Subject: Driverless vehicle for student competitions

Hello,

Our research group runs a yearly competition in automated driving and lends vehicles to the student teams. We need about twenty a year of a small driverless four-wheeled vehicle with an enclosed equipment body. It should drive like a car, so that the teams' planning software carries over to the road.

It must pass a 1.2 m gate and fit a van bay 1.8 m long and 1.6 m high. Ready to run it may weigh 300 kg, and it carries 30 kg of the teams' own equipment inside. The class rules set a 48 V supply and 1.5 kW of traction power. We ask for at least 8 km/h on the level, two hours of driving on a charge, and an 8° ramp with the load, where it must also hold with the power off. The campus roads have 20 mm edges; please keep 80 mm clear underneath when it stands. It must turn round in a 7 m road without reversing.

The rules also fix some equipment:
- a spinning lidar, 124 mm across and 78 mm high, with a central M6 thread, which looks 15° up and down and must see over the vehicle all round;
- two satellite antennas, 160 mm across with 5/8-11 threads, at least 0.8 m apart;
- a 640 x 320 x 50 mm message panel facing forward;
- four cameras, one to each side.

People must be able to stop it from either side and by remote, and touching something with its front or rear must stop it too. No computer fault may prevent that.

It works outdoors in showers and summer sun up to 35 °C. Students rewire it constantly, so they need wide access from both sides, lockable overnight. We repair the vehicles ourselves and would like ordinary spare parts. This is a mid-priced product: cost matters, but less than a lost competition day.

Kind regards

## Design

**What the campus asks of the chassis**

I budget 226 kg. Adding up the pieces gives nearer 259 kg, an estimate until the first vehicle is weighed, so I size for 259 + 30 = 289 kg. Split evenly, that is 709 N a wheel and 1,418 N an axle.

On 340 mm tyres, the 8° ramp asks 289 x 9.81 x 0.139 x 0.17 = 67 N m, plus 5 N m of rolling resistance: 72 N m. Pushing the front wheels over a 20 mm edge from rest takes 1,418 x 80/150 = 756 N, or 129 N m for a moment.

**A car's layout, with the battery low**

Skid steering is simpler, but it doesn't move like a car. I steer the front wheels and drive the rear ones. The battery lies across the middle under a flat deck, and the body is a separate cabinet on top. Eight M8 screws from below release it once its leads are unplugged, so chassis and body can be built and repaired apart.

The frame is welded from 40 x 40 x 2 S235 tube. With the whole weight spread between the axles, the bending moment is 2,835 x 0.95/8 = 337 N m. Three times that for bumps, shared by two rails of 3,470 mm³, gives 146 MPa, against a yield of 235 MPa. The 3 mm deck is aluminium: about 10 kg before its cut-outs, against 30 kg in steel.

**Keeping four wheels on rough paving**

Unsprung axles would lift a wheel at each edge. Independent suspension would need joints at every corner. I use two rigid axles, each on a welded wishbone with one M20 ball joint, a lateral rod and two coil-over dampers with ±25 mm of stroke. The two axles share these pieces.

The front beam is 50 x 50 x 3 S355 tube and the rear tubes are 50 x 3. A threefold wheel load closes the suspension onto rubber buffers, 250 mm inside the tyre's middle. That gives at most 3 x 709 x 0.25 = 532 N m, or 68 MPa in front and 108 MPa behind; S355 yields at 355 MPa.

**One motor and two gear stages**

Two hub motors would need two controllers and an electronic differential, and would crowd the brakes. One 1.5 kW, 4.8 N m, 3,000 rpm motor with a bought bevel differential does the job.

The ramp needs a ratio of at least 72/(4.8 x 0.95) = 15.8; 8 km/h allows at most 24. I choose 19.5:1, for 89 N m rated, 172 N m peak and 9.8 km/h. In one stage, an 18-tooth pinion of module 1.5 would need a wheel 527 mm across, larger than the tyre. So there are two stages, 20:99 and 18:71.

The final pair carries 89/0.0533 = 1.67 kN, about 180 MPa at the pinion's tooth root and twice that at peak. The flanks govern, with about 930 MPa rated and 1,300 MPa at peak, which calls for surface-hardened 42CrMo4. The hardening isn't in the model yet; its depth and the teeth's life must be worked out before release. The gearbox halves are milled from 6061: forty halves a year don't repay casting tools. Each half has its joint face, bearing seats and dowel holes cut in one set-up, so the shafts stay parallel.

A spring-applied 12 N m brake on the motor's tail gives 12 x 19.5 = 234 N m at the wheels, against 67 N m on the ramp. Four hydraulic discs, fed by one electric actuator, do the normal braking.

**Steering that holds itself**

Each tyre's middle stands 75 mm from its upright kingpin, which makes a lever of about 85 mm with the tread's width allowed for. Turning a braked wheel on the spot takes about 0.7 x 709 x 0.085 = 42 N m. Full lock is the worst place, because one arm's effective lever shrinks to 62 mm while the other has 107 mm. The rack then needs 42/0.062 + 42/0.107 = 1,070 N, which is 14.4 N m at the 13.5 mm pinion radius.

A 200 W servo through a 40:1 worm gives 0.64 x 40 x 0.6 = 15 N m rated and 27 N m peak; the peak has to cover the friction of rack and joints. The worm also resists being driven back by the wheels, so I can leave out caster. The steering housing is milled, with each bore finished in one pass.

The wheels reach 27° inside and 22° outside. True rolling would want 31° inside, so the tyres scrub a little at full lock.

**Raising the lidar over its neighbours**

The flat roof is 776 mm wide, too narrow for antennas 0.8 m apart. They stand lengthwise, 920 mm apart, with the lidar between them. On its pedestal alone the middle of the lidar's window would be 1,184 mm up, and the antenna domes at 1,165 mm would block its lower beams.

A folded aluminium bridge lifts it to 1,331 mm. The line to an antenna's far rim then falls by 18°, and to the roof's far corner by 17°, so the 15° beam clears both. The pedestal is printed in nylon, because the radio aerials stand inside it. Four cameras sit at the roof's edges.

**A cabinet that students can open**

Moulded panels need tools that twenty bodies a year won't repay. Laser-cut 1.2 mm steel, folded or rolled, is welded to a 25 mm tube frame and powder coated.

A single door over the 1,100 mm opening would sweep 1.1 m; two leaves sweep half that. The rear leaf traps tongues on the front one, so one key locks each side.

The hinge screws are on the outside, where a hex key can undo them. So each leaf has a 3 mm steel hook near its hinge edge, which reaches 15 mm behind the jamb. A leaf with its screws out can shift 5 mm sideways and come out 7 mm, and then the hook holds it. The hook is bolted on from inside once the leaf hangs, and swings clear of the jamb when the leaf opens.

The message panel sits behind a 690 mm acrylic window. Over 50 °C the window grows 2 mm more than the steel, so it is bonded with foam tape 1.5 mm thick, which shears 1 mm at each end.

**Stopping without the computer**

Four buttons, the remote receiver's contact and a safety relay for both bumper edges lie in series. Any of them cuts both drives and sets the parking brake without firmware.

**Leads, bought parts and service**

Motors, battery, differential, dampers, wheels, sensors and bearings are bought. Cables run in eyes and clips, pass the deck in grommets, and have slack loops at the axles, as do the brake hoses.

The axles are built on the bench and hung on the welded frame. The end skirts with their bumpers, then battery, deck, side skirts, electrics and wheels follow, and the finished body comes last. The battery lifts out through a deck hatch once the payload is off it.

**Check against the brief**

- Size: met, 1,562 x 1,060 x 1,371 mm with the wheels straight. At full lock the front tyres reach about 1,170 mm across, so it should pass the gate straight. The tyres stand 92 mm outside the body and can catch a gatepost, so the further safety edges described below must cover them.
- Mass: met by estimate, 259 kg of the 300 allowed. That is 33 kg over my budget, so the first vehicle must be weighed.
- Payload: met, 30 kg strapped to four eyes on the hatch. It goes in beside the door's middle post, through an opening 466 mm wide and about 430 mm high under the door's stay. At mid-height the open leaf's hook stands 15 mm into that width, which leaves 451 mm.
- Supply and power: met, 48 V and 1.5 kW.
- Speed: met, 9.8 km/h.
- Ramp: met, 72 N m of 89. A 10° ramp would use all of it.
- Holding on the ramp: met, 234 N m against 67.
- 20 mm edges: met on dry ground, 129 N m of 172 peak. The rear tyres need a grip of 756/1,418 = 0.53, so wet paving is to be tested. If they slip there, tyres with a grippier tread must replace the smooth ones.
- Ground clearance: met standing, 97 mm under the kingpin ends. In full roll a side skirt dips to about 79 mm.
- Turning: met. The outer front tyre sweeps a circle about 5.9 m across.
- Two hours: met on paper. Rolling takes about 80 W at full speed; I allow 220 W with losses, starts and steering, and 350 W for the electronics, so 90% of 1.92 kWh lasts 3 hours. To be tested.
- Lidar view, antenna spacing, panel and cameras: met.
- Stops by button and remote: met, without the computer.
- Stop on touch: missed. Each bumper's edge senses a strip 780 mm long, so a touch by a tyre, a body corner or the body higher up goes unnoticed. Its 16 mm depth protects only at creeping speed; at full speed the sensors and the computer must stop the vehicle first. Before release, safety edges must also guard the tyres, the body's corners and its ends higher up. Their shape has to be worked out: a bar as wide as the front tyres at full lock, about 1,170 mm, would leave only 15 mm a side in the gate. A safety-rated outdoor laser scanner at each end, wired into the stop loop, must stop it before contact; the pair will be among its dearest parts. Any of these stops can lock the rear wheels at speed. The stop loop must itself brake all four wheels without locking them, and set the parking brake after a fixed delay, even if the vehicle still rolls; stopping tests must set the braking force, the delay and the scanners' range. The brake actuator takes its orders over CAN, so a way for the loop alone to apply it has to be found too. The model lacks the further edges, the scanners and the changed stop loop.
- Showers and heat: to be tested. The body has foam seals and two filtered fans; its inside temperature at 35 °C in full sun has still to be worked out. The battery, motors and parking brake lie below the deck, outside those seals, so they need a splash-proof rating or covers, which the model lacks.
- Access: met on both sides, each with two openings 466 mm wide and about 430 mm high.
- Locking: met, with one key a side. The hooks keep the leaves shut even with the hinge screws out.
- Spares: met for bearings, screws and seals; gears and shafts are made to order. I have a spare set of these made with each year's vehicles.
- Price: not costed. Bought parts and shop hours must be priced before the design is released.

design.py (build123d, millimetres) builds the pieces and their assembly, and ends with product, the parts list, where each made piece names the folder of its shop programs. Part 1 of 5:

FILE: design.py
"""Autonomous vehicle competition platform: a sheet-steel body with its sensors, on a sprung drive-by-wire chassis."""
from contextlib import contextmanager
from itertools import product as each
from math import acos, atan2, cos, degrees, dist, hypot, pi, radians, sin, sqrt, tan

from build123d import *


# ---------------------------------------------------------------- sizes (the tail is at +x, the left side at -y)
# Body
X_MID, HALF_L, HALF_W, CORNER_R = 25, 725, 438, 50
Z_JOINT, Z_ROOF, WALL_T = 440, 1065, 1.2
FLAT_L, FLAT_W = HALF_L - CORNER_R, HALF_W - CORNER_R
X_WALL, X_REAR = X_MID - FLAT_L, X_MID + HALF_L
Z_SHOULDER, Z_CEILING, Y_INSIDE = Z_ROOF - CORNER_R, Z_ROOF - WALL_T, HALF_W - WALL_T
TAPE_T, TAPE_GAP, RIM_W, GASKET_T, GASKET_GAP = 5, 3, 16, 1.5, 1.3  # seals, free and squeezed
Z_BODY = Z_JOINT + TAPE_GAP
Z_CHIN = 505
COWL_HALF, COWL_X = 430, X_WALL - 65
COWL = [(X_WALL, 527), (COWL_X, 545), (COWL_X, 978), (X_WALL, 1037)]
COWL_FALL = (COWL[3][1] - COWL[2][1]) / (X_WALL - COWL_X)
COWL_SCREWS = [(398, 590), (398, 930)]
SCREEN_Z, SCREEN_W, SCREEN_H, SCREEN_PITCH = 760, 640, 320, (560, 240)
WINDOW_W, WINDOW_H, BOND_W, BOND_T = SCREEN_W + 50, SCREEN_H + 50, 19, 1.5
NOTCH_DEPTH, SIDE_NOTCH, REAR_NOTCH = 83, 136, 150
BUTTON_X, BUTTON_Z, BUTTON_HOLE = 620, 949, 22.3  # IEC 60947-5-1 mounting hole
PROBE_X, PROBE_Y, PROBE_Z, CHIN_PROBE_Z, PROBE_HOLE = 610, 348, 533, 472, 20
# Body frame
BAR, BAR_T, FOOT_T = 25, 1.5, 8
POST_X, POST_Y = FLAT_L - WALL_T - BAR / 2, Y_INSIDE - BAR / 2
SILL_Z, HEAD_Z = 470, 990
FOOT_L, FOOT_W, FOOT_BOLTS, FOOT_HOLE, FOOT_ACCESS = 92, 66, (636, 596), 13, 26  # the bolts float by 2.5 each way
RIB_X, RIB_FLANGE = (88, 400), 30
# Doors
OPENING_W, OPENING_H, DOOR_Z, DOOR_GAP, DOOR_DEPTH = 1100, 490, 730, 3, 18
HINGE_RISE, HINGE_SIZE, HINGE_OUT, HINGE_HOLE, DOOR_SWING = 175, 60, 6, 18, 120
LATCH_X, LATCH_THROW, LATCH_SCREWS, LOCK_X = 98, 12, [(0, -28), (0, 28)], 38
TONGUES, TONGUE_W, TONGUE_T = (-100, 100), 30, 3
BOLT_T, BOLT_TAB, BOLT_HOOK = 11, 2, 5
JAMB_DEPTH, MULLION, SEAL_T, STAINLESS_T = WALL_T + BAR, 128, 12, 2
MULLION_LIP, MULLION_LEAN, MULLION_RELIEF = 20, 10, 3  # the lips lean inward and lead the latch bolts in
LOCK_FLATS = 14  # the cam lock's double-D shank, 16 x 14
HOOK_STUDS, HOOK_LOW = [(510, -25), (510, 25)], -37.5  # so low, the hook swings past the jamb's edge with 1.9 to spare
STAY_RISE, STAY_REACH, STAY_T, STAY_PIN_D = 211, 22, 3, 8
STAY_PIVOT, STAY_PIN = (410, -WALL_T - STAY_REACH), (320, -JAMB_DEPTH - WALL_T - STAY_REACH)  # on the door and on the jamb
# Roof
BRIDGE_HALF, BRIDGE_T, BRIDGE_RIM, BULKHEAD_X, Z_BRIDGE = 152, 2, 20, 88, 1212
BRIDGE = [(330, Z_ROOF), (330, 1140), (250, Z_BRIDGE), (-250, Z_BRIDGE), (-330, 1140), (-330, Z_ROOF)]
BRIDGE_BOLT_X, BRIDGE_BOLT_Y = 71, 220
STATUS_Z, STATUS_PITCH = 1098, 90
PEDESTAL, PEDESTAL_STEP, PEDESTAL_H = 236, 39, 75
LIDAR_PLATE, LIDAR_PLATE_T, LIDAR_PITCH, LIDAR_D, LIDAR_H = 140, 6, 112, 124, 78
LIDAR_DOWELS, LIDAR_LEAD = [(0, -44), (0, 44)], (-32, 0)
AERIALS = {"Router aerial": (0, 86), "Remote aerial": (0, -86)}  # on the bridge, under the plastic pedestal
STRIP_W, STRIP_T, ANTENNA_X, ANTENNA_D, STALK_H = 190, 2, 460, 160, 56
STRIP_STUDS = {-1: (-600, -180), 1: (180, 630)}
ANTENNA_THREAD, ANTENNA_PITCH = 15.875, 25.4 / 11  # 5/8-11 UNC, the survey antenna's thread
POD_W, POD_L, POD_H = 96, 76, 48
CAMERA, CAMERA_L, BARREL_D, BARREL_L, POD_SET_BACK, POD_WALL = 23, 24, 16, 7, 2, 4
POD_SCREWS, POD_LEAD, PLUG_HOLE = [(-40, -32), (-40, 32)], (-44, 0), 20  # its grommet passes a FAKRA plug
FRONT_CAMERA_Z, FRONT_POD_L, WINDOW_T = 1051, 61, 3
# Skirts and tail
SKIRT_T, SKIRT_LOW, SKIRT_CORNER, SKIRT_END = 2, 117, 290, 232
ARCH = [(195, SKIRT_LOW), (199, 200), (234, 282), (475, 388), (FLAT_L, SKIRT_CORNER)]
SKIRT_SCREWS, SKIRT_SCREW_Y = (-560, -190, 190, 560), 414
LAMP_Y, LAMP_Z, LAMP_W, LAMP_H, LAMP_PITCH, LENS_W = 226, 301, 264, 80, 180, 82
FITTING_Y, FITTING_Z = 52, 351
PANEL_KEY_W, PANEL_KEY_TOP = 3.2, 24.1 - BUTTON_HOLE / 2  # IEC 60947-5-1 key recess
BUMPER_Z, BUMPER_HALF, BUMPER_W, BUMPER_H, BUMPER_MITRE = 246, 402, 40, 20, 20
RADAR_Z, RADAR_PITCH = 330, 80
# Chassis frame
TUBE, TUBE_T, DECK_T, RAIL_Y = 40, 2, 3, 385
Z_FRAME = Z_JOINT - DECK_T
Z_UNDER = Z_FRAME - TUBE
BRACKET_T, BRACKET_W, BRACKET_Y, SKIRT_BRACKET_Y, BRACKET_STUD_Z = 8, 36, 180, 345, 375
SKIRT_STUDS = [(s * y, BRACKET_STUD_Z) for y in (BRACKET_Y, SKIRT_BRACKET_Y) for s in (-1, 1)]
FRAME_HALF = HALF_L - SKIRT_T - BRACKET_T
CRADLE_X, CRADLE_Y, BRACE_Y = 115, 280, 290
DECK_BOLT_X = 230
HATCH, HATCH_PITCH = (190, 520), (120, 550)
BATTERY, BATTERY_ROD_Y, TRAY_T = (180, 440, 220), 232, 2
# Wheels
WHEELBASE, TRACK, TYRE_D, TYRE_W, RIM_D = 950, 950, 340, 110, 254
AXLE_Z = TYRE_D / 2
WHEEL_CIRCLE, HUB_PILOT, WHEEL_HOLE, WHEEL_PITCH = 100, 60, 14, 1.5  # PCD 4 x 100, M12 x 1.5 with 60 degree seats
WHEEL_BOSS_D, WHEEL_BOSS_H = 28, 2  # the raised seats keep the bolts' cones clear of the hub
# Bumper struts
STRUT_Z = BUMPER_Z + 26
STRUT_RUN, STRUT_RISE = FRAME_HALF - (WHEELBASE + TUBE) / 2, Z_FRAME - TUBE / 2 - STRUT_Z
STRUT_L, STRUT_ANGLE = hypot(STRUT_RUN, STRUT_RISE), degrees(atan2(STRUT_RISE, STRUT_RUN))
# Suspension, in an axle's frame: origin at its middle, +x toward the middle of the vehicle
BEAM, BEAM_T, PIVOT_X, SEAT_Y, LUG_T = 50, 3, 310, 290, 5
CHEEK, SEAT_T, SHOE_T, SEAT_BOLT_Z = 31, 8, 10, 38
SHOE_X = CHEEK + SEAT_T + SHOE_T
NOSE_X, NOSE_L, NOSE, NOSE_H, NOSE_THREAD = 235, 70, 40, 30, 42
LINK_RUN, LINK_SPREAD = NOSE_X - SHOE_X, SEAT_Y - NOSE / 2
LINK_L, LINK_ANGLE = hypot(LINK_RUN, LINK_SPREAD), degrees(atan2(LINK_SPREAD, LINK_RUN))
EYE_LOW, EYE_HIGH, SPRING_INSET, STROKE = 45, 205, 24, 25
DAMPER_L = EYE_HIGH - EYE_LOW
SPRING_WIRE, SPRING_D, SPRING_COILS, SPRING_FREE = 5.5, 48, 8.5, 141
SPRING_L = DAMPER_L - 2 * SPRING_INSET
BUFFER_Y, BUFFER_POST_Z, BUFFER_D, BUFFER_H = 225, 72, 40, 25
PIVOT_D, PIVOT_PITCH = 20, 1.5
ROD_ENDS = {10: (19, 20, 14, 10, 48), PIVOT_D: (35, 32, 25, 18, 78)}  # bore: ball, over shoulders, eye radius, eye width, length
FORK_PLAY = 0.4  # forks are welded on a spacer this much wider than the ball; the bolt draws them up
FORKS = {d: sizes[1] + FORK_PLAY + LUG_T for d, sizes in ROD_ENDS.items()}  # between the middles of two lugs
ROD_INSET = 31
# The lateral rod lies 530 from the pivot and 28 above it: an axle steers by 5% of its roll
OUTRIGGER, OUTRIGGER_T, BOSS_D, BOSS_L, LATERAL_CAP_T = 30, 3, 18, 36, 10
LATERAL_X, LATERAL_Y, LATERAL_Z = (WHEELBASE + TUBE) / 2 - FRAME_HALF, 270, (BOSS_L + ROD_ENDS[10][1]) / 2
LATERAL_L, LATERAL_POST_Z = SEAT_Y + LATERAL_Y, LATERAL_Z + ROD_ENDS[10][1] / 2 + LATERAL_CAP_T
# Wheel ends, in a frame whose z runs outward from the kingpin's line
KINGPIN_Y = 400
WHEEL_OUT = TRACK / 2 - KINGPIN_Y
BRACKET_AT, KNUCKLE_FACE, DISC_AT, DISC_T, FLANGE_AT, FLANGE_T, HUB_END = 25, 33, 39, 4, 90, 12, 96
DISC_D, DISC_CIRCLE, RETAINER_CIRCLE = 170, 74, 78
CALIPER_BOLTS = [(-62, -42), (-62, 42)]
# Steering
YOKE_GAP, YOKE_HALF, KINGPIN_D, BUSH_D, BUSH_L = 37, 50, 20, 24, 20
THRUST_D, THRUST_T, SEAL_CORD, KNUCKLE_PLAY, GREASE_GROOVE = 30, 2.4, 3, 0.2, (3, 0.6)
KNUCKLE_LOW, KNUCKLE_HIGH = KNUCKLE_PLAY + THRUST_T - YOKE_GAP, YOKE_GAP - THRUST_T
ARM_END, ARM_Z, ARM_T = (100, -38), 16, 10
RACK_X, RACK_Z, RACK_D, RACK_EYE, RACK_HALF, RACK_FLAT, RACK_GAPS = 95, 52, 20, 160, 173, 12, 23
STEER_MODULE, STEER_TEETH, STEER_RANGE, WORM_RATIO = 1.5, 18, 170, 40
RACK_PITCH_LINE = RACK_D / 2 - STEER_MODULE
PINION_Z = RACK_Z + RACK_PITCH_LINE + STEER_MODULE * STEER_TEETH / 2
PAD_T, BOX_FRONT, BOX_BACK, BOX_HALF, BOX_TOP = 10, -28, 120, 45, 97
BOX_BASE = BEAM / 2 + PAD_T
BOX_BOLTS = [(x, y) for x in (-2, 32) for y in (-33, 33)]
REDUCER_L, REDUCER_PITCH, WORM_OFFSET, SERVO_CIRCLE, SERVO_AT = 63, (54, 34), 30, 70, 48
SENSOR_SCREWS, SENSOR_H, HOLDER_H, HOLDER_STEM = [(-27, 0), (27, 0)], 24, 9, 8
TIE_L = dist((RACK_X, RACK_EYE), (ARM_END[0], KINGPIN_Y + ARM_END[1]))
# Gearbox, in a frame whose x runs from the axle to the motor and whose z is the axle
FAST_MODULE, FAST_TEETH, SLOW_MODULE, SLOW_TEETH, BACKLASH = 1, (20, 99), 1.5, (18, 71), 0.08
END_FLOAT = 0.3  # behind one outer ring of each gear shaft
LAY_X = SLOW_MODULE * sum(SLOW_TEETH) / 2
INPUT_X = LAY_X + FAST_MODULE * sum(FAST_TEETH) / 2
GEARBOX_TILT, CASE_R, CASE_END, CASE_HALF, ROOM_HALF = 15, 60, 190, 60, 38
CASE_BOLTS = [(x, s * y) for x, y in ((-52, 38), (34, 53), (108, 52), (178, 25)) for s in (-1, 1)]
CASE_DOWELS = [(-64, 0), (180, 0)]
CASE_PLUGS, DRAIN = [(58, -42), (135, 28)], (20, -19)  # level and breather in the side, drain underneath
TUBE_CIRCLE, MOTOR_CIRCLE, CROWN_CIRCLE, BRAKE_CIRCLE = 80, 140, 72, 90
TUBE_FLANGE_T, LAY_WHEEL_AT, LAY_WHEEL_W, FINAL_W, MOTOR_L = 12, 20, 14, 20, 175
TUBE_FROM, TUBE_TO = CASE_HALF + TUBE_FLANGE_T, KINGPIN_Y - 5
KEYS = {"hub": (8, 7, 40, 4), "layshaft": (6, 6, 18, 3.5), "motor": (5, 5, 20, 3)}  # DIN 6885 A: width, height, length, depth in the shaft

PITCH = {3: 0.5, 4: 0.7, 5: 0.8, 6: 1, 8: 1.25, 10: 1.5, 12: 1.75, 16: 2}
CLEAR = {3: 3.4, 4: 4.5, 5: 5.5, 6: 6.6, 8: 9, 10: 11}
CLINCH = {4: (5.4, 7.9, 2), 5: (6.4, 8.7, 2), 6: (8.7, 11, 4)}  # hole, body, height
RIVET_NUT_HOLE = 11
JOURNAL = {d: (d + 0.012) / 2 for d in (15, 17, 25)}  # radii of the bearing seats, m5
BEARINGS = {6002: (15, 32, 9), 6003: (17, 35, 10), 6203: (17, 40, 12), 6204: (20, 47, 14), 6205: (25, 52, 15)}

SHEET, MILD, S355, ALLOY = "steel DC01", "mild steel S235", "structural steel S355", "alloy steel 42CrMo4"
AL_SHEET, AL_BAR = "aluminium 5052-H32", "aluminium 6061-T6"
WHITE, BLACK = "#f0f0f0 paint", "#2c2c2e paint"

# Electrics, placed from the middle of the deck
GROMMET_HOLE, LEAD_HOLE, SLEEVE_L, CLIP_H = 50, 12, 6, 20
EYE_REACH, EYE_HEIGHTS, SPINE_Y = 42.5, (680, 880), -150
Z_OVERHEAD, CORNER = HEAD_Z + BAR / 2 - EYE_REACH, (640, EYE_REACH + BAR / 2 - POST_Y)
SERVICE_X, SERVICE_PLATE, SERVICE_PITCH, HOOD, HOOD_PITCH = 300, (300, 580, 5), (240, 556), (250, 520, 130), (278, 400)
HOOD_T, HOOD_WAYS, HOOD_WAY_Z, HOOD_SLOT = 1.5, (-110, 110), 90, 44
SHELF_X, SHELF, SHELF_PITCH, MOUNT_H = -290, (300, 600, 3), (240, 530), 30
FAN, FAN_PITCH, FANS = 120, 105, [(-575, 240), (575, 240)]
Y_LOOM, Z_SILL_LOOM, DECK_CLIPS, SILL_CLIPS, HEAD_CLIPS = 335, 485, {-1: (-40, 180, 400), 1: (-380, -40, 180)}, (-250, 100, 450), 440
PACK_LEADS, HOSE_Y = {"minus": -90, "plus": -50, "charge": 0}, 355
P_CLIP_D, P_CLIP_T, P_CLIP_TAB = 23, 1.5, 21
CLIP_SCREWS = {-HOSE_Y: P_CLIP_TAB - HOSE_Y, **{y: y - P_CLIP_TAB for y in (*PACK_LEADS.values(), HOSE_Y)}}  # a clip's place: its screw's
DECK_WAYS = {"power": (540, -110), "signal": (540, 110), "brake": (610, -50), "front": (-560, -100)}
CONTROL_BOARD, CONTROL_AT, POWER_BOARD, POWER_AT, BOARD_T, BOARD_EDGE, SPACER_H = (160, 100), (0, 192), (110, 80), (75, 140), 1.6, 5, 8
UNITS = {
    "Traction controller": ("box", (0, -190), (190, 120, 56), (178, 90), 1300, "aluminium", True, "brushless motor controller 48 V, 100 A peak, CAN, with an enable input"),
    "Contactor": ("box", (70, -90), (70, 46, 62), (58, 0), 400, "black plastic", False, "DC contactor 150 A, coil 12 V 6 W"),
    "Main fuse": ("box", (-50, -90), (110, 36, 34), (98, 0), 110, "black plastic", False, "bolt-down fuse 100 A 80 V in its holder"),
    "Steering driver": ("box", (-40, -20), (140, 70, 34), (128, 0), 300, "black paint", True, "servo driver 48 V, 20 A peak, CAN, with an enable input"),
    "Branch fuses": ("box", (78, -20), (70, 50, 30), (58, 0), 90, "black plastic", False, "fuse block 58 V with 20 A, 10 A and 7.5 A fuses"),
    "Converter 24 V": ("box", (-60, 56), (110, 74, 32), (98, 0), 350, "aluminium", True, "DC converter 48 V to 24 V 15 A"),
    "Converter 12 V": ("box", (60, 56), (110, 74, 32), (98, 0), 300, "aluminium", True, "DC converter 48 V to 12 V 15 A"),
    "Safety relay": ("box", (-60, 117), (110, 38, 36), (98, 0), 180, "yellow plastic", False, "safety relay for two 8k2 edges, category 3 PL d, 12 V 3 W, contacts 5 A"),
    "Precharger": ("box", (60, 117), (110, 38, 30), (98, 0), 90, "black plastic", False, "precharge unit 48 V, 47 ohm 25 W, 12 V control, closes the contactor at 90%"),
    "Computer": ("shelf", (0, -150), (236, 170, 70), (224, 120), 2900, "dark grey paint", True, "fanless vehicle computer 24 V 65 W, six cores, 16 GB, CAN, four camera inputs"),
    "Network switch": ("shelf", (-75, 0), (130, 70, 28), (118, 0), 280, "black paint", False, "Ethernet switch, five ports, 12 V 4 W"),
    "Router": ("shelf", (75, 0), (130, 70, 28), (118, 0), 300, "black paint", False, "4G and WLAN router 12 V 6 W, two SMA sockets"),
    "Probe controller": ("shelf", (-75, 130), (130, 80, 30), (118, 0), 180, "black plastic", False, "ultrasonic controller, eight channels, CAN, 12 V 3 W"),
    "Remote receiver": ("shelf", (-40, 220), (80, 36, 16), (68, 0), 40, "black plastic", False, "remote control receiver 2.4 GHz, 5 V 0.3 W, SMA socket, fail-safe stop contact 5 A"),
    "Inertial unit": ("deck", (503, 0), (126, 80, 40), (114, 0), 420, "#35589c paint", False, "satellite and inertial navigation unit, two antennas, 12 V 5 W"),
    "Brake actuator": ("deck", (590, -250), (200, 84, 84), (188, 60), 2400, "aluminium", False, "electro-hydraulic brake actuator 24 V 100 W, 80 bar, CAN, with reservoir"),
}
SOCKET_H, UNIT_FOOT = 8, 3.5

# ---------------------------------------------------------------- features that the pieces share
CUT, KEEP = Mode.SUBTRACT, Mode.INTERSECT
SIDE, END = Plane.XZ, Plane.YZ  # SIDE faces -y, END faces +x
PIECES = {}


def made(name, material, finish, **more):
    """Lists the piece that the function below builds as one that the shop makes."""
    PIECES[name] = {"folder": name.lower().replace(" ", "_"), "material": material, "finish": finish, **more}
    return lambda function: function


def bought(name, what, finish=None, grams=None, **more):
    """Lists the piece that the function below builds as a bought one."""
    PIECES[name] = {k: v for k, v in {"bought": what, "finish": finish, "grams": grams, **more}.items() if v is not None}
    return lambda function: function


def threads(d, start, stop, points=((0, 0),), plane=Plane.XY, male=False, pitch=None):
    return [{"male": male, "d": d, "pitch": pitch or PITCH[d], "from": list(plane.from_local_coords((*p, start))),
             "to": list(plane.from_local_coords((*p, stop)))} for p in points]


def grid(width, height, x=0, y=0):
    """The corners of a rectangle; two points if it has no width or no height."""
    return sorted({(x + i * width / 2, y + j * height / 2) for i in (-1, 1) for j in (-1, 1)})


def circle_of(diameter, count, first=45, x=0):
    turns = [radians(first + 360 * k / count) for k in range(count)]
    return [(x + diameter / 2 * cos(t), diameter / 2 * sin(t)) for t in turns]


def outline(points):
    """A polygon; a third number rounds that corner."""
    with BuildSketch() as sketch:
        with BuildLine():
            Polyline(*[p[:2] for p in points], close=True)
        make_face()
        for x, y, r in (p for p in points if len(p) == 3):
            fillet(sketch.vertices().sort_by_distance((x, y, 0))[0], r)
    return sketch.sketch


def oblong(width, height, r=0, x=0, y=0):
    with BuildSketch() as sketch:
        with Locations((x, y)):
            RectangleRounded(width, height, r) if r else Rectangle(width, height)
    return sketch.sketch


def beside(points, gap):
    """The line that runs at gap to the left of the given one."""
    ways = [(Vector(b) - Vector(a)).normalized() for a, b in zip(points, points[1:])]
    lefts = [Vector(-w.Y, w.X) for w in ways]
    shifted = [Vector(p) + (a + b) * (gap / (1 + a.dot(b))) for p, a, b in zip(points, lefts[:1] + lefts, lefts + lefts[-1:])]
    return [(p.X, p.Y) for p in shifted]


def folded(points, t, r=None):
    """The section of a sheet that lies to the left of the line and is bent at its corners, with inside radius r."""
    r, right, left = r or t, list(points), beside(points, t)
    for k, (a, b, c) in enumerate(zip(points, points[1:], points[2:]), 1):
        turns_left = (b[0] - a[0]) * (c[1] - b[1]) > (b[1] - a[1]) * (c[0] - b[0])
        right[k] = (*right[k], r + t * turns_left)
        left[k] = (*left[k], r + t * (not turns_left))
    return outline(right + left[::-1])


def prism(sketch, start, stop, plane=Plane.XY, mode=Mode.ADD):
    extrude(plane.offset(min(start, stop)) * sketch, amount=abs(stop - start), dir=plane.z_dir, mode=mode)


def block(x0, x1, y0, y1, z0, z1, mode=Mode.ADD):
    with Locations(((x0 + x1) / 2, (y0 + y1) / 2, (z0 + z1) / 2)):
        Box(abs(x1 - x0), abs(y1 - y0), abs(z1 - z0), mode=mode)


def boss(d, start, stop, points=((0, 0),), plane=Plane.XY, mode=Mode.ADD):
    with Locations(*[plane.location * Pos(*p, (start + stop) / 2) for p in points]):
        Cylinder(d / 2, abs(stop - start), mode=mode)


def holes(d, start, stop, points=((0, 0),), plane=Plane.XY):
    boss(d, start, stop, points, plane, CUT)


def countersinks(d, z, points=((0, 0),), plane=Plane.XY, way=1):
    """90 degree cones, d across at the face z, which looks along way."""
    with Locations(*[plane.location * Pos(*p, z) * Rot(90 + 90 * way, 0, 0) for p in points]):
        Cone(d / 2, d / 2 - min(d / 3, 4), min(d / 3, 4), align=(Align.CENTER, Align.CENTER, Align.MIN), mode=CUT)


def chamfered(profile):
    """A half section (radius, z); a third number chamfers that corner."""
    points = []
    for before, p, after in zip(profile[-1:] + profile, profile, profile[1:] + profile[:1]):
        if len(p) == 2:
            points.append(p)
        else:
            points += [tuple(p[k] + (q[k] - p[k]) * p[2] / dist(p[:2], q[:2]) for k in (0, 1)) for q in (before, after)]
    return points


def turned(profile, mode=Mode.ADD):
    revolve(Plane.XZ * outline(chamfered(profile)), Axis.Z, mode=mode)


def ring(bore, outside, length, edge=0.4):
    return [(bore / 2, 0, edge), (outside / 2, 0, edge), (outside / 2, length, edge), (bore / 2, length, edge)]


def hexagon(flats):
    return outline(circle_of(flats / cos(pi / 6), 6, 0))


def box_tube(width, height, wall, start, stop):
    """Hollow section to EN 10219, along z."""
    prism(oblong(width, height, 2 * wall), start, stop)
    prism(oblong(width - 2 * wall, height - 2 * wall, wall), start, stop, mode=CUT)


def mitre(z, angle, keep):
    """A saw cut through the axis at z, which rises along x."""
    split(bisect_by=Plane((0, 0, z), z_dir=(-sin(radians(angle)), 0, cos(radians(angle)))), keep=keep)


def teeth(module, count):
    """Involute teeth, 20 degrees, one of them on +x."""
    pitch, angle = module * count / 2, radians(20)
    base, root, tip = pitch * cos(angle), pitch - 1.25 * module, pitch + module
    radii = [max(base, root) + (tip - max(base, root)) * k / 4 for k in range(5)]

    def point(r, tooth, side):
        roll = acos(min(base / r, 1))
        half = (pi * module / 2 - BACKLASH) / (2 * pitch) + tan(angle) - angle - tan(roll) + roll
        return r * cos(2 * pi * tooth / count + side * half), r * sin(2 * pi * tooth / count + side * half)

    edges = [Edge.make_spline([Vector(point(r, 0, side)) for r in radii]) for side in (-1, 1)]
    edges += [Edge.make_line(point(root, 0, side), point(base, 0, side)) for side in (-1, 1) if root < base]
    edges += [Edge.make_three_point_arc(point(tip, 0, -1), (tip, 0), point(tip, 0, 1)), Edge.make_line(point(root, 0, 1), point(root, 1, -1))]
    return Face(Wire([edge.rotate(Axis.Z, 360 * k / count) for k in range(count) for edge in edges]))


def slot(length, width, x=0, y=0, turn=0):
    with BuildSketch() as sketch:
        with Locations((x, y)):
            SlotOverall(length, width, rotation=turn)
    return sketch.sketch


def keyseat(key, d, z):
    """The seat of a parallel key on the +x side of a shaft."""
    width, _, length, depth = KEYS[key]
    prism(slot(length, width, 0, z, 90), d / 2 - depth, d / 2 + 1, END, CUT)


def keyway_top(key, d):
    return d / 2 + KEYS[key][1] - KEYS[key][3] + 0.3


def keyway(key, d, start, stop):
    block(0, keyway_top(key, d), -KEYS[key][0] / 2, KEYS[key][0] / 2, start, stop, CUT)


def rolled(plane, length, t, trim=None):
    """A quarter roll of the corner radius from the plane's x to its y, less what lies in front of trim; its edges are square to the sheet."""
    face = Face.extrude(Edge.make_circle(CORNER_R - t, plane, 0, 90), plane.z_dir * length)
    face = min(face.split(trim, Keep.ALL), key=lambda f: f.center().dot(trim.z_dir)) if trim else face
    outward = face.normal_at().dot(plane.x_dir + plane.y_dir) > 0
    return Solid.thicken(face, t if outward else -t)


def mirrored(part, plane=Plane.XZ):
    with BuildPart() as p:
        add(part)
        mirror(about=plane, mode=Mode.REPLACE)
    return p.part


# ---------------------------------------------------------------- standard parts
def make_cap_screw(d, length):
    head, key = {3: (5.5, 2.5), 4: (7, 3), 5: (8.5, 4), 6: (10, 5), 8: (13, 6), 10: (16, 8), 20: (30, 17)}[d]
    with BuildPart() as p:
        turned([(0, -length), (d / 2, -length, 0.4), (d / 2, 0), (head / 2, 0), (head / 2, d, d / 10), (0, d)])
        prism(hexagon(key), d / 2, d, mode=CUT)
    return p.part


def make_button_screw(d, length):
    head, key = {4: (7.6, 2.5), 5: (9.5, 3), 6: (10.5, 4), 8: (14, 5), 10: (17.5, 6)}[d]
    with BuildPart() as p:
        turned([(0, -length), (d / 2, -length, 0.4), (d / 2, 0), (head / 2, 0), (head / 2, 0.1 * d), (0.4 * head, 0.36 * d), (0.23 * head, 0.55 * d), (0, 0.55 * d)])
        prism(hexagon(key), 0.2 * d, d, mode=CUT)
    return p.part


def make_sunk_screw(d, length):
    with BuildPart() as p:
        turned([(0, -length), (d / 2, -length, 0.4), (d / 2, -0.62 * d), (1.12 * d, 0), (0, 0)])
        prism(hexagon(d - 2), -0.4 * d, 0, mode=CUT)
    return p.part


def make_tapping_screw(d, length):
    with BuildPart() as p:
        turned([(0, -length), (d / 2, -length, 1), (d / 2, 0), (0.95 * d, 0), (0.95 * d, 0.7 * d, 1), (0, 0.7 * d)])
    return p.part


def make_threaded_rod(d, length):
    with BuildPart() as p:
        turned([(0, -length), (d / 2, -length, 0.6), (d / 2, 0, 0.6), (0, 0)])
    return p.part


def make_set_screw(d, length):
    with BuildPart() as p:
        add(make_threaded_rod(d, length))
        prism(hexagon(d / 2), -d / 2, 0, mode=CUT)
    return p.part


def make_dowel(d, length):
    with BuildPart() as p:
        turned([(0, 0), (d / 2, 0, 0.4), (d / 2, length, 0.4), (0, length)])
    return p.part


def make_clinch_stud(d, length):
    with BuildPart() as p:
        turned([(0, 0), (d / 2, 0), (d / 2, length, 0.5), (0, length)])
    return p.part


NUTS = {4: (7, 3.2), 5: (8, 4.7), 6: (10, 5.2), 8: (13, 6.8), 10: (16, 8.4), 12: (18, 10.8), 16: (24, 14.8), 20: (30, 18)}  # flats, height


def make_nut(d, height=None):
    with BuildPart() as p:
        prism(hexagon(NUTS[d][0]), 0, height or NUTS[d][1])
        holes(d, 0, d)
    return p.part


def make_thin_nut(d):
    return make_nut(d, d / 2)


def make_lock_nut(d):
    flats, height = NUTS[d]
    with BuildPart() as p:
        add(make_nut(d))
        turned([(d / 2, height), (0.47 * flats, height), (0.4 * flats, height + 0.3 * d), (d / 2, height + 0.3 * d)])
    return p.part


def make_washer(d, heavy=False):
    outside, t = {8: (21, 4), 12: (30, 6), 16: (40, 6)}[d] if heavy else {16: (30, 3)}[d]
    with BuildPart() as p:
        boss(outside, 0, t)
        holes(d + 1, 0, t)
    return p.part


def make_clinch_nut(d):
    hole, body, height = CLINCH[d]
    with BuildPart() as p:
        turned([(d / 2, -0.9), (hole / 2, -0.9), (hole / 2, 0), (body / 2, 0), (body / 2, height), (d / 2, height)])
    return p.part


@bought("Rivet nut", "blind rivet nut M8, flat head, as set", "zinc steel", 6, material="steel", threads=threads(8, -4, -15))
def make_rivet_nut():
    with BuildPart() as p:
        turned([(4, -15), (RIVET_NUT_HOLE / 2, -15, 0.5), (RIVET_NUT_HOLE / 2, 0), (7, 0), (7, 1), (4.3, 1), (4.3, -4), (4, -4)])
    return p.part


def ball_row(size, play):
    bore, outside, width = BEARINGS[size]
    r = bore / 2 + 0.16 * (outside - bore) - 0.8 + play
    return [(r, 0), (r, 0.3 * width - play), (r + 1.5, 0.3 * width - play), (r + 1.5, 0.7 * width + play), (r, 0.7 * width + play), (r, width)]


def make_inner_ring(size):
    bore, _, width = BEARINGS[size]
    with BuildPart() as p:
        turned([*ball_row(size, 0), (bore / 2, width, 0.3), (bore / 2, 0, 0.3)])
    return p.part


def make_outer_ring(size):
    _, outside, width = BEARINGS[size]
    with BuildPart() as p:
        turned([*ball_row(size, 0.02), (outside / 2, width, 0.3), (outside / 2, 0, 0.3)])
    return p.part


def make_key(key):
    width, height, length, _ = KEYS[key]
    with BuildPart() as p:
        prism(slot(length, width), 0, height)
    return p.part


def make_oil_seal(bore, outside):
    with BuildPart() as p:
        turned([(bore / 2, 2), (bore / 2 + 1.5, 2), (bore / 2 + 1.5, 5), (outside / 2 - 1.5, 5), (outside / 2 - 1.5, 0), (outside / 2, 0), (outside / 2, 7, 0.5), (bore / 2, 7)])
    return p.part


# ---------------------------------------------------------------- body shell
def hinge_holes(x):
    return [(x, DOOR_Z + rise + z) for rise in (-HINGE_RISE, HINGE_RISE) for z in (-HINGE_HOLE, HINGE_HOLE)]


@made("Left wall", SHEET, WHITE)
def make_left_wall():
    shoulder = Plane((X_REAR, -FLAT_W, Z_SHOULDER), x_dir=(0, -1, 0), z_dir=(-1, 0, 0))
    corner = Plane((X_MID + FLAT_L, -FLAT_W, Z_SHOULDER), z_dir=(1, 0, -1))
    with BuildPart() as p:
        block(X_WALL, X_MID + FLAT_L, -HALF_W, -Y_INSIDE, Z_BODY, Z_SHOULDER)
        add(rolled(shoulder, X_REAR - X_WALL, WALL_T, corner))
        block(-SIDE_NOTCH / 2, SIDE_NOTCH / 2, -HALF_W - 1, 0, Z_SHOULDER, Z_ROOF + 1, CUT)
        prism(oblong(OPENING_W, OPENING_H, 3, X_MID, DOOR_Z), 0, HALF_W, SIDE, CUT)
        holes(BUTTON_HOLE, 0, HALF_W, grid(2 * BUTTON_X, 0, X_MID, BUTTON_Z), SIDE)
        holes(PROBE_HOLE, 0, HALF_W, grid(2 * PROBE_X, 0, X_MID, PROBE_Z), SIDE)
        for s in (-1, 1):
            holes(CLINCH[5][0], 0, HALF_W, hinge_holes(X_MID + s * (OPENING_W / 2 + HINGE_HOLE)), SIDE)
    return p.part


@made("Right wall", SHEET, WHITE)
def make_right_wall():
    return mirrored(make_left_wall())


def wrap(t, flat, corner, trim=None):
    """An end panel that faces +x from the middle of the vehicle, with both corners rolled; flat and corner are their spans in z."""
    block(HALF_L - t, HALF_L, -FLAT_W, FLAT_W, *flat)
    roll = rolled(Plane((FLAT_L, FLAT_W, corner[0])), corner[1] - corner[0], t, trim)
    add([roll, roll.mirror(Plane.XZ)])


@made("Rear wall", SHEET, WHITE)
def make_rear_wall():
    with BuildPart() as p:
        wrap(WALL_T, (Z_BODY, Z_CEILING), (Z_BODY, Z_ROOF), Plane((FLAT_L, 0, Z_SHOULDER), z_dir=(-1, 0, 1)))
        block(0, HALF_L, -REAR_NOTCH / 2, REAR_NOTCH / 2, Z_SHOULDER, Z_ROOF, CUT)
        holes(PROBE_HOLE, 0, HALF_L, grid(2 * PROBE_Y, 0, 0, PROBE_Z), END)
    return p.part


@made("Chin", SHEET, WHITE)
def make_chin():
    with BuildPart() as p:
        wrap(WALL_T, (Z_BODY, Z_CHIN - WALL_T), (Z_BODY, Z_CHIN - WALL_T))
        holes(PROBE_HOLE, 0, HALF_L, grid(2 * PROBE_Y, 0, 0, CHIN_PROBE_Z), END)
    return p.part


@made("Chin cap", SHEET, WHITE)
def make_chin_cap():
    with BuildPart() as p:
        prism(oblong(2 * HALF_L, 2 * HALF_W, CORNER_R), -WALL_T, 0)
        split(bisect_by=END.offset(FLAT_L))
    return p.part


@made("Front wall", SHEET, WHITE)
def make_front_wall():
    r = CORNER_R - WALL_T
    with BuildPart() as p:
        prism(outline([(-Y_INSIDE, Z_CHIN - 5), (Y_INSIDE, Z_CHIN - 5), (Y_INSIDE, Z_CEILING, r), (-Y_INSIDE, Z_CEILING, r)]), 0, WALL_T, END)
        prism(oblong(SCREEN_PITCH[0] - 50, SCREEN_PITCH[1] - 20, 20, 0, SCREEN_Z), 0, WALL_T, END, CUT)
        holes(CLEAR[5], 0, WALL_T, grid(*SCREEN_PITCH, 0, SCREEN_Z) + [(s * y, z) for y, z in COWL_SCREWS for s in (-1, 1)], END)
        holes(CLEAR[4], 0, WALL_T, [(y, FRONT_CAMERA_Z) for _, y in POD_SCREWS], END)
        holes(PLUG_HOLE, 0, WALL_T, [(0, FRONT_CAMERA_Z)], END)
    return p.part


@made("Roof", SHEET, WHITE)
def make_roof():
    with BuildPart() as p:
        block(X_WALL, X_REAR, -FLAT_W, FLAT_W, -WALL_T, 0)
        for s in (-1, 1):
            prism(oblong(SIDE_NOTCH, 2 * NOTCH_DEPTH, 2, 0, s * HALF_W), -WALL_T, 0, mode=CUT)
        prism(oblong(2 * NOTCH_DEPTH, REAR_NOTCH, 2, X_REAR), -WALL_T, 0, mode=CUT)
        holes(16.5, -WALL_T, 0, grid(2 * ANTENNA_X, 0))
        holes(CLEAR[4], -WALL_T, 0, [(x, 0) for studs in STRIP_STUDS.values() for x in studs])
        holes(CLEAR[6], -WALL_T, 0, grid(2 * BRIDGE_BOLT_X, 2 * BRIDGE_BOLT_Y))
        holes(GROMMET_HOLE, -WALL_T, 0, [LIDAR_LEAD])
    return p.part


def camera_tray(width, shoulder):
    """The lining of a notch in the roof's edge: it opens toward +x, and its floor is z = 0."""
    t, top, half = WALL_T, CORNER_R - WALL_T, width / 2 + WALL_T
    with BuildPart() as p:
        prism(folded([(-half, top), (-half, -t), (half, -t), (half, top)], t), 1.5 * t - NOTCH_DEPTH, -t, END)
        prism(folded([(-NOTCH_DEPTH - t, top), (-NOTCH_DEPTH - t, -t), (-t, -t)], t), 2.5 * t - half, half - 2.5 * t, SIDE)
        block(-NOTCH_DEPTH - t, -NOTCH_DEPTH, -half, half, 1.5 * t, top)  # the corners close, and are welded tight down to the floor
        for s in (-1, 1):
            block(0.2 - NOTCH_DEPTH, -t, s * (half - t), s * half, 1.5 * t, top)
        if shoulder:
            prism(outline([(-100, -5), (-t - 0.1, -5), (-t - 0.1, top, top), (-100, top)]), -width, width, SIDE, KEEP)
        holes(CLEAR[4], -t, 0, POD_SCREWS)
        holes(PLUG_HOLE, -t, 0, [POD_LEAD])
    return p.part


@made("Side camera tray", SHEET, WHITE)
def make_side_camera_tray():
    return camera_tray(SIDE_NOTCH, True)


@made("Rear camera tray", SHEET, WHITE)
def make_rear_camera_tray():
    return camera_tray(REAR_NOTCH, False)


# ---------------------------------------------------------------- body frame
def length_of_tube(size, wall, start, stop):
    with BuildPart() as p:
        box_tube(size, size, wall, start, stop)
    return p.part


@made("Body post", MILD, WHITE)
def make_body_post():
    return length_of_tube(BAR, BAR_T, 0, HEAD_Z + BAR / 2 - Z_BODY - FOOT_T)


@made("Body side rail", MILD, WHITE)
def make_body_side_rail():
    return length_of_tube(BAR, BAR_T, BAR / 2 - POST_X, POST_X - BAR / 2)


@made("Body cross rail", MILD, WHITE)
def make_body_cross_rail():
    return length_of_tube(BAR, BAR_T, BAR / 2 - POST_Y, POST_Y - BAR / 2)


FOOT_HOLES = [(x - POST_X, RAIL_Y - POST_Y) for x in FOOT_BOLTS]


@made("Body foot", MILD, WHITE, threads=threads(8, FOOT_T / 2, -FOOT_T / 2, FOOT_HOLES))
def make_body_foot():
    with BuildPart() as p:
        prism(oblong(FOOT_L, FOOT_W, 0, (BAR - FOOT_L) / 2, (BAR - FOOT_W) / 2), -FOOT_T / 2, FOOT_T / 2)
        holes(8, -FOOT_T, FOOT_T, FOOT_HOLES)
    return p.part


@made("Foot pad", MILD, WHITE)
def make_foot_pad():  # the body stands on these, so that its seal is not crushed
    with BuildPart() as p:
        prism(oblong(64, 24, 3, sum(FOOT_BOLTS) / 2 - POST_X, RAIL_Y - POST_Y), -TAPE_GAP / 2, TAPE_GAP / 2)
        holes(FOOT_HOLE, -TAPE_GAP, TAPE_GAP, FOOT_HOLES)
    return p.part


def floor_band(inset, width, t):
    """A band that follows the body's outline."""
    for step, mode in ((inset, Mode.ADD), (inset + width, CUT)):
        prism(oblong(2 * (HALF_L - step), 2 * (HALF_W - step), CORNER_R - step), 0, t, mode=mode)


@made("End rim", SHEET, WHITE)
def make_end_rim():  # rims and feet make a flange all round the walls' lower edge
    with BuildPart() as p:
        floor_band(WALL_T, RIM_W, WALL_T)
        split(bisect_by=END.offset(POST_X + BAR / 2))
    return p.part


@made("Side rim", SHEET, WHITE)
def make_side_rim():
    with BuildPart() as p:
        prism(oblong(2 * (POST_X - FOOT_L) + BAR, RIM_W), 0, WALL_T)
    return p.part


@bought("Body seal", "self-adhesive closed-cell EPDM foam tape 15 x 5, 4.5 m", "black foam", 40, material="foam")
def make_body_seal():
    with BuildPart() as p:
        floor_band(1.5, 15, TAPE_T)
    return p.part


HINGE_POST_HOLES = [(0, z - DOOR_Z) for _, z in hinge_holes(0)]


@made("Hinge post", MILD, WHITE)
def make_hinge_post():  # the wall is plug welded to it above and below each hinge; the holes clear the clinch nuts
    half = (HEAD_Z - SILL_Z - BAR) / 2
    with BuildPart() as p:
        box_tube(BAR, BAR, BAR_T, -half, half)
        holes(LEAD_HOLE, 0, BAR, HINGE_POST_HOLES, END)
    return p.part


@made("Roof beam", SHEET, WHITE)
def make_roof_beam():
    low = HEAD_Z + BAR / 2 - Z_CEILING
    with BuildPart() as p:
        prism(folded([(0, low), (0, 0), (-RIB_FLANGE, 0)], WALL_T), -345, 345, SIDE)
        prism(outline([(-432, low), (432, low), (432, -40), (400, -5), (-400, -5), (-432, -40)]), -WALL_T, 0, END)
        holes(CLEAR[6], -WALL_T, 0, grid(0, 2 * BRIDGE_BOLT_Y, BRIDGE_BOLT_X - RIB_X[0]))
    return p.part


# ---------------------------------------------------------------- doors: origin in the middle of the opening, z out of the wall, y up
@made("Door jamb", SHEET, WHITE)
def make_door_jamb():  # its mullion is folded to a channel, which takes the latches and the lock
    width, height, half = (OPENING_W - MULLION) / 2 - 20, OPENING_H - 36, MULLION / 2
    relief, lip_end = (height - MULLION_RELIEF) / 2, height / 2 - MULLION_RELIEF
    tip = half - MULLION_LIP * tan(radians(MULLION_LEAN))
    channel = [(-tip, MULLION_LIP - WALL_T), (-half, -WALL_T), (half, -WALL_T), (tip, MULLION_LIP - WALL_T)]
    with BuildPart() as p:
        prism(oblong(OPENING_W + 30, HEAD_Z - SILL_Z + 10, 5), -WALL_T, 0)
        for s in (-1, 1):
            prism(oblong(width, height, 10, s * (MULLION + width) / 2), -WALL_T, 0, mode=CUT)
            block(s * (half - 3 * WALL_T), s * (half + 12), -relief, relief, -WALL_T, 0, CUT)
            for y in (-relief, relief):
                prism(slot(20, MULLION_RELIEF, s * (half + 5), y), -WALL_T, 0, mode=CUT)
        prism(folded(channel, WALL_T), -lip_end, lip_end, SIDE)
        for s in (-1, 1):
            prism(oblong(20, 44, 4, s * LOCK_X), -WALL_T, 0, mode=CUT)
    return p.part


@made("Door seal", "foam", "black foam")
def make_door_seal():
    width = OPENING_W / 2 - 22
    with BuildPart() as p:
        prism(oblong(OPENING_W + 6, OPENING_H + 4, 4), 0, SEAL_T)
        for s in (-1, 1):
            prism(oblong(width, OPENING_H - 24, 4, s * (11 + width / 2)), 0, SEAL_T, mode=CUT)
    return p.part


def tongue_notches(width, depth):
    for y in TONGUES:
        block(0, DOOR_GAP + WALL_T, y - width / 2, y + width / 2, -DOOR_DEPTH, depth - DOOR_DEPTH, CUT)


@made("Door", SHEET, WHITE)
def make_door():
    x0, x1, half, relief = DOOR_GAP / 2, OPENING_W / 2 - DOOR_GAP, OPENING_H / 2 - DOOR_GAP, 2.5 * WALL_T
    with BuildPart() as p:
        prism(folded([(x1, -DOOR_DEPTH), (x1, 0), (x0, 0), (x0, -DOOR_DEPTH)], WALL_T), relief - half, half - relief, SIDE)
        prism(folded([(half, -DOOR_DEPTH), (half, 0), (-half, 0), (-half, -DOOR_DEPTH)], WALL_T), x0 + relief, x1 - relief, END)
        prism(oblong(44.4, 84.4, 3, LATCH_X), -WALL_T, 0, mode=CUT)
        holes(CLINCH[5][0], -WALL_T, 0, [(x, z - DOOR_Z) for x, z in hinge_holes(OPENING_W / 2 - HINGE_HOLE)])
        holes(4, -WALL_T, 0, HOOK_STUDS)
        tongue_notches(TONGUE_W + 0.4, TONGUE_T)
    return p.part


@made("Lock door", SHEET, WHITE)
def make_lock_door():
    with BuildPart() as p:
        add(make_door())
        with BuildSketch(), Locations((LOCK_X, 0)):
            Circle(8.1)
            Rectangle(20, LOCK_FLATS + 0.3, mode=KEEP)
        extrude(amount=-WALL_T, mode=CUT)
        tongue_notches(TONGUE_W + 4, TONGUE_T + 0.5)
    return p.part


@made("Door tongue", S355, WHITE)
def make_door_tongue():  # on the plain door's edge; it lies behind the lock door's, so that one key secures both
    with BuildPart() as p:
        prism(oblong(18, TONGUE_W, 3, -1), 0, TONGUE_T)
    return p.part


@made("Door hook", S355, WHITE)
def make_door_hook():  # holds the leaf behind the jamb if its hinges are unscrewed
    x, base = HOOK_STUDS[0][0], -WALL_T - STAY_T
    with BuildPart() as p:
        prism(folded([(x - 10, base), (x + 13, base), (x + 13, HOOK_LOW), (x + 35, HOOK_LOW)], STAY_T), -40, 40, SIDE)
        holes(CLEAR[4], base, -WALL_T, HOOK_STUDS)
    return p.part


def stay_bracket(height):
    with BuildPart() as p:
        prism(folded([(-10, 0), (STAY_REACH, 0), (STAY_REACH, height)], STAY_T), -40, 40, SIDE)
        prism(outline([(-10, -12, 5), (10, -40), (30, -40), (30, 40), (10, 40), (-10, 12, 5)]), 0, height, mode=KEEP)
        holes(6.2, 0, STAY_T)
    return p.part


@made("Door bracket", S355, WHITE)
def make_door_bracket():
    return stay_bracket(25)


@made("Jamb bracket", S355, WHITE)
def make_jamb_bracket():
    return stay_bracket(48)


STAY_OPEN = (Vector(STAY_PIVOT) - Vector(OPENING_W / 2, HINGE_OUT)).rotate(Axis.Z, -DOOR_SWING) + Vector(OPENING_W / 2, HINGE_OUT)
STAY_SPANS = dist(STAY_PIVOT, STAY_PIN), (STAY_OPEN - Vector(STAY_PIN)).length  # from pin to pin, shut and open


@made("Door stay", "stainless steel 304", "stainless steel")
def make_door_stay():  # the end of its slot stops the door
    near, far = STAY_SPANS[0] - STAY_PIN_D, STAY_SPANS[1] + STAY_PIN_D / 2
    with BuildPart() as p:
        prism(slot(far + 17, 20, (far - 3) / 2), 0, STAY_T)
        prism(slot(far - near, STAY_PIN_D + 0.4, (near + far) / 2), 0, STAY_T, mode=CUT)
        holes(STAY_PIN_D + 0.3, 0, STAY_T)
    return p.part


@bought("Stay pin", "slotted shoulder screw 8 x 4, thread M6 x 12, class 8.8", "zinc steel", 7, material="steel", threads=threads(6, 0, -12, male=True))
def make_stay_pin():
    with BuildPart() as p:
        turned([(0, -12), (3, -12, 0.5), (3, 0), (STAY_PIN_D / 2, 0), (STAY_PIN_D / 2, 4), (6.5, 4), (6.5, 7.1, 0.8), (0, 7.1)])
        block(-7, 7, -0.8, 0.8, 5.5, 8, CUT)
    return p.part


HINGE = "torque hinge 60 x 60, 3 N m"


def hinge_leaf(side):
    """One leaf; the pin is the y axis."""
    screws = grid(0, 2 * HINGE_HOLE, side * HINGE_HOLE)
    prism(outline([(side * 6.3, -HINGE_SIZE / 2), (side * HINGE_SIZE / 2, -HINGE_SIZE / 2, 6), (side * HINGE_SIZE / 2, HINGE_SIZE / 2, 6), (side * 6.3, HINGE_SIZE / 2)]), -HINGE_OUT, -1)
    holes(CLEAR[5], -HINGE_OUT, 0, screws)
    countersinks(11.2, -1, screws)


@bought("Hinge wall leaf", HINGE, "chrome", 55, material="zinc")
def make_hinge_wall_leaf():
    with BuildPart() as p:
        hinge_leaf(-1)
        for y0, y1 in ((-HINGE_SIZE / 2, -14), (14, HINGE_SIZE / 2)):
            boss(11.6, y0, y1, plane=SIDE)
            block(-8, 0, y0, y1, -5.5, -1)
        boss(6, -15, 15, plane=SIDE)
    return p.part


@bought("Hinge door leaf", HINGE, "chrome", 45, material="zinc")
def make_hinge_door_leaf():
    with BuildPart() as p:
        hinge_leaf(1)
        boss(11.6, -13.9, 13.9, plane=SIDE)
        block(0, 8, -13.9, 13.9, -5.5, -1)
        holes(6.1, -15, 15, plane=SIDE)
    return p.part


@bought("Latch pull", "recessed pull 64 x 104 for a slam latch", "chrome", 110, material="zinc", threads=threads(4, -20, -13, LATCH_SCREWS))
def make_latch_pull():
    with BuildPart() as p:
        prism(oblong(64, 104, 5), 0, 2)
        chamfer(p.edges().group_by(Axis.Z)[-1], 1)
        prism(oblong(44, 84, 3), -20, 0)
        prism(oblong(38, 76, 3), -12, 2, mode=CUT)
        block(BOLT_TAB - BOLT_HOOK - 0.2, BOLT_TAB + LATCH_THROW + 4.2, -10.2, 10.2, -20, 0, CUT)
        holes(4, -20, -13, LATCH_SCREWS)
    return p.part


LATCH = "sprung slide latch, 12 mm throw, acetal bolt with a hooked tab"
BOLT_TOP = -JAMB_DEPTH - WALL_T


@bought("Latch case", LATCH, "black plastic", 60, material="PA6-GF30")
def make_latch_case():
    back = -43
    with BuildPart() as p:
        prism(oblong(58, 98, 4), back, -WALL_T)
        prism(oblong(44.6, 84.6, 3), -20, 0, mode=CUT)
        block(-30, 10 + LATCH_THROW, -10.1, 10.1, BOLT_TOP - BOLT_T - 0.1, BOLT_TOP + 0.1, CUT)
        block(BOLT_TAB, BOLT_TAB + LATCH_THROW + 4, -10.1, 10.1, BOLT_TOP, 0, CUT)
        holes(CLEAR[4], back, 0, LATCH_SCREWS)
        holes(8, back, -34, LATCH_SCREWS)
    return p.part


@bought("Latch bolt", LATCH, "dark grey plastic", 20, material="acetal (POM)")
def make_latch_bolt():  # a 51 degree ramp; a fingertip has 16 of room to get behind the tab's hook
    tip, low, x = -29 - LATCH_THROW, BOLT_TOP - BOLT_T, BOLT_TAB
    with BuildPart() as p:
        prism(outline([(tip, BOLT_TOP), (tip, BOLT_TOP - 1), (tip + 8, low), (10, low), (10, BOLT_TOP), (x + 4, BOLT_TOP),
                       (x + 4, 2, 1), (x - BOLT_HOOK, 2, 1), (x - BOLT_HOOK, -0.5, 1), (x, -0.5, 2), (x, BOLT_TOP)]), -10, 10, SIDE)
    return p.part


LOCK, LOCK_L = "quarter-turn key lock M16 x 30 with detents and two flats", 30
CAM_TOP = -LOCK_L - 2  # the latch holds the door on its seal; the cam turns freely behind the jamb

@bought("Lock barrel", LOCK, "chrome", 25, material="zinc", threads=threads(16, 0, -LOCK_L, male=True))
def make_lock_barrel():
    with BuildPart() as p:
        turned([(4.05, -LOCK_L), (8, -LOCK_L, 0.5), (8, 0), (10, 0), (10, 3, 1.5), (5.55, 3), (5.55, -20), (4.05, -20)])
        block(6.2, 7.2, -2.5, -1, CAM_TOP + 0.3, 1 - LOCK_L)
        block(-2.5, -1, 6.2, 7.2, CAM_TOP + 0.3, 1 - LOCK_L)
        for s in (-1, 1):
            block(-8, 8, s * LOCK_FLATS / 2, s * 9, CAM_TOP, 0, CUT)
    return p.part


@bought("Lock plug", LOCK, "chrome", 15, material="brass", threads=threads(4, CAM_TOP - 2, CAM_TOP + 7))
def make_lock_plug():
    with BuildPart() as p:
        turned([(0, CAM_TOP), (6, CAM_TOP), (6, -LOCK_L - 0.05), (4, -LOCK_L - 0.05), (4, -19.95), (5.5, -19.95), (5.5, 3), (0, 3)])
        block(0, 7.5, -1, 1, CAM_TOP, -LOCK_L - 0.05)  # the stop washer's finger
        block(-3.5, 3.5, -3.5, 3.5, CAM_TOP - 1.9, CAM_TOP)
        block(-0.8, 0.8, -4, 4, -12, 3, CUT)
        holes(4, CAM_TOP - 2, CAM_TOP + 7)
    return p.part


@bought("Flange screw", "flanged screw M4 x 8, 12 mm head", "zinc steel", 2, material="steel", threads=threads(4, 0, -8, male=True))
def make_flange_screw():
    with BuildPart() as p:
        add(make_button_screw(4, 8))
        boss(12, 0, 0.7)
    return p.part


@made("Lock cam", "stainless steel 304", "stainless steel")
def make_lock_cam():
    with BuildPart() as p:
        prism(slot(38, 15), -STAINLESS_T, 0)
        block(-3.6, 3.6, -3.6, 3.6, -STAINLESS_T, 0, CUT)
    return p.part


# ---------------------------------------------------------------- front cowl
@made("Cowl face", SHEET, BLACK)
def make_cowl_face():
    x, top = X_WALL - TAPE_GAP, COWL[3][1] - TAPE_GAP * COWL_FALL
    line = [(x, top - 24), (x, top), COWL[2], COWL[1], (X_WALL - WALL_T, COWL[0][1])]  # a flange on the seal above, a slit that drains below
    with BuildPart() as p:
        prism(folded(line, WALL_T), WALL_T - COWL_HALF, COWL_HALF - WALL_T, SIDE)
        prism(oblong(SCREEN_W + 10, SCREEN_H + 10, 10, 0, SCREEN_Z), COWL_X, X_WALL, END, CUT)
    return p.part


@made("Left cowl cheek", SHEET, BLACK)
def make_left_cowl_cheek():
    low, high = COWL[1][1] + 10, COWL[2][1]
    with BuildPart() as p:
        prism(outline([COWL[0], (*COWL[1], 2 * WALL_T), (*COWL[2], 2 * WALL_T), COWL[3]]), COWL_HALF - WALL_T, COWL_HALF, SIDE)
        block(X_WALL - 4, X_WALL, -HALF_W, 0, low - 2, high + 2, CUT)  # bend reliefs
        prism(folded([(X_WALL - 10, -COWL_HALF), (X_WALL, -COWL_HALF), (X_WALL, 45 - COWL_HALF)], WALL_T), low, high)
        holes(CLINCH[5][0], X_WALL - WALL_T, X_WALL, [(-y, z) for y, z in COWL_SCREWS], END)
    return p.part


@made("Right cowl cheek", SHEET, BLACK)
def make_right_cowl_cheek():
    return mirrored(make_left_cowl_cheek())


@bought("Cowl seal", "self-adhesive closed-cell EPDM foam tape 10 x 5, 0.86 m", "black foam", 5, material="foam")
def make_cowl_seal():
    with BuildPart() as p:
        prism(oblong(2 * (COWL_HALF - WALL_T), 10), 0, TAPE_T)
    return p.part


@made("Display gasket", "rubber EPDM", "black rubber")
def make_display_gasket():
    with BuildPart() as p:
        prism(oblong(SCREEN_PITCH[0] + 20, SCREEN_PITCH[1] + 20, 10), 0, GASKET_T)
        prism(oblong(SCREEN_PITCH[0] - 20, SCREEN_PITCH[1] - 20, 20), 0, GASKET_T, mode=CUT)
        holes(CLEAR[5], 0, GASKET_T, grid(*SCREEN_PITCH))
    return p.part


@made("Cowl window", "acrylic", "clear")
def make_cowl_window():
    with BuildPart() as p:
        prism(oblong(WINDOW_W, WINDOW_H, 10), 0, WINDOW_T)
    return p.part


@bought("Window tape", "double-sided acrylic foam bonding tape 19 x 1.5, 2.1 m", "black foam", 40, material="foam")
def make_window_tape():  # it lets the acrylic grow and shrink on the steel
    with BuildPart() as p:
        prism(oblong(WINDOW_W, WINDOW_H, 10), 0, BOND_T)
        prism(oblong(WINDOW_W - 2 * BOND_W, WINDOW_H - 2 * BOND_W), 0, BOND_T, mode=CUT)
    return p.part


# ---------------------------------------------------------------- bridge, pedestal and roof fittings
def bridge_outline(inset):
    line = beside(BRIDGE, inset)
    return outline([line[0], *[(*q, BRIDGE_RIM + BRIDGE_T - inset) for q in line[1:-1]], line[-1]])


@made("Bridge skin", AL_SHEET, WHITE)
def make_bridge_skin():
    with BuildPart() as p:
        prism(folded(BRIDGE, BRIDGE_T, BRIDGE_RIM), BRIDGE_T - BRIDGE_HALF, BRIDGE_HALF - BRIDGE_T, END)
        holes(CLINCH[6][0], Z_BRIDGE - BRIDGE_T, Z_BRIDGE, grid(LIDAR_PITCH, LIDAR_PITCH))
        holes(100, Z_BRIDGE - BRIDGE_T, Z_BRIDGE)
        holes(12.5, Z_BRIDGE - BRIDGE_T, Z_BRIDGE, list(AERIALS.values()))
    return p.part


@made("Bridge rim", AL_SHEET, WHITE)
def make_bridge_rim():
    with BuildPart() as p:
        prism(bridge_outline(0), -BRIDGE_T, 0, END)
        prism(bridge_outline(BRIDGE_RIM), -BRIDGE_T, 0, END, CUT)
    return p.part


@made("Bridge soffit", AL_SHEET, WHITE)
def make_bridge_soffit():
    with BuildPart() as p:
        prism(folded(beside(BRIDGE, BRIDGE_RIM - BRIDGE_T), BRIDGE_T), 0, BRIDGE_HALF - BRIDGE_T - BULKHEAD_X, END)
    return p.part


@made("Front bulkhead", AL_SHEET, WHITE)
def make_front_bulkhead():
    half = BRIDGE_BOLT_Y + 60
    with BuildPart() as p:
        prism(bridge_outline(BRIDGE_T), -BRIDGE_T, 0, END)
        block(-BRIDGE_T, 0, -half - 2, half + 2, Z_ROOF, Z_ROOF + 5, CUT)  # bend reliefs
        prism(folded([(-32, Z_ROOF), (0, Z_ROOF), (0, Z_ROOF + 10)], BRIDGE_T), -half, half, SIDE)
        holes(CLINCH[6][0], Z_ROOF, Z_ROOF + BRIDGE_T, grid(0, 2 * BRIDGE_BOLT_Y, BRIDGE_BOLT_X - BULKHEAD_X))
    return p.part


@made("Rear bulkhead", AL_SHEET, WHITE)
def make_rear_bulkhead():
    with BuildPart() as p:
        add(make_front_bulkhead())
        holes(CLEAR[4], -BRIDGE_T, 0, grid(STATUS_PITCH, 0, 0, STATUS_Z), END)
        holes(LEAD_HOLE, -BRIDGE_T, 0, [(0, STATUS_Z)], END)
    return p.part
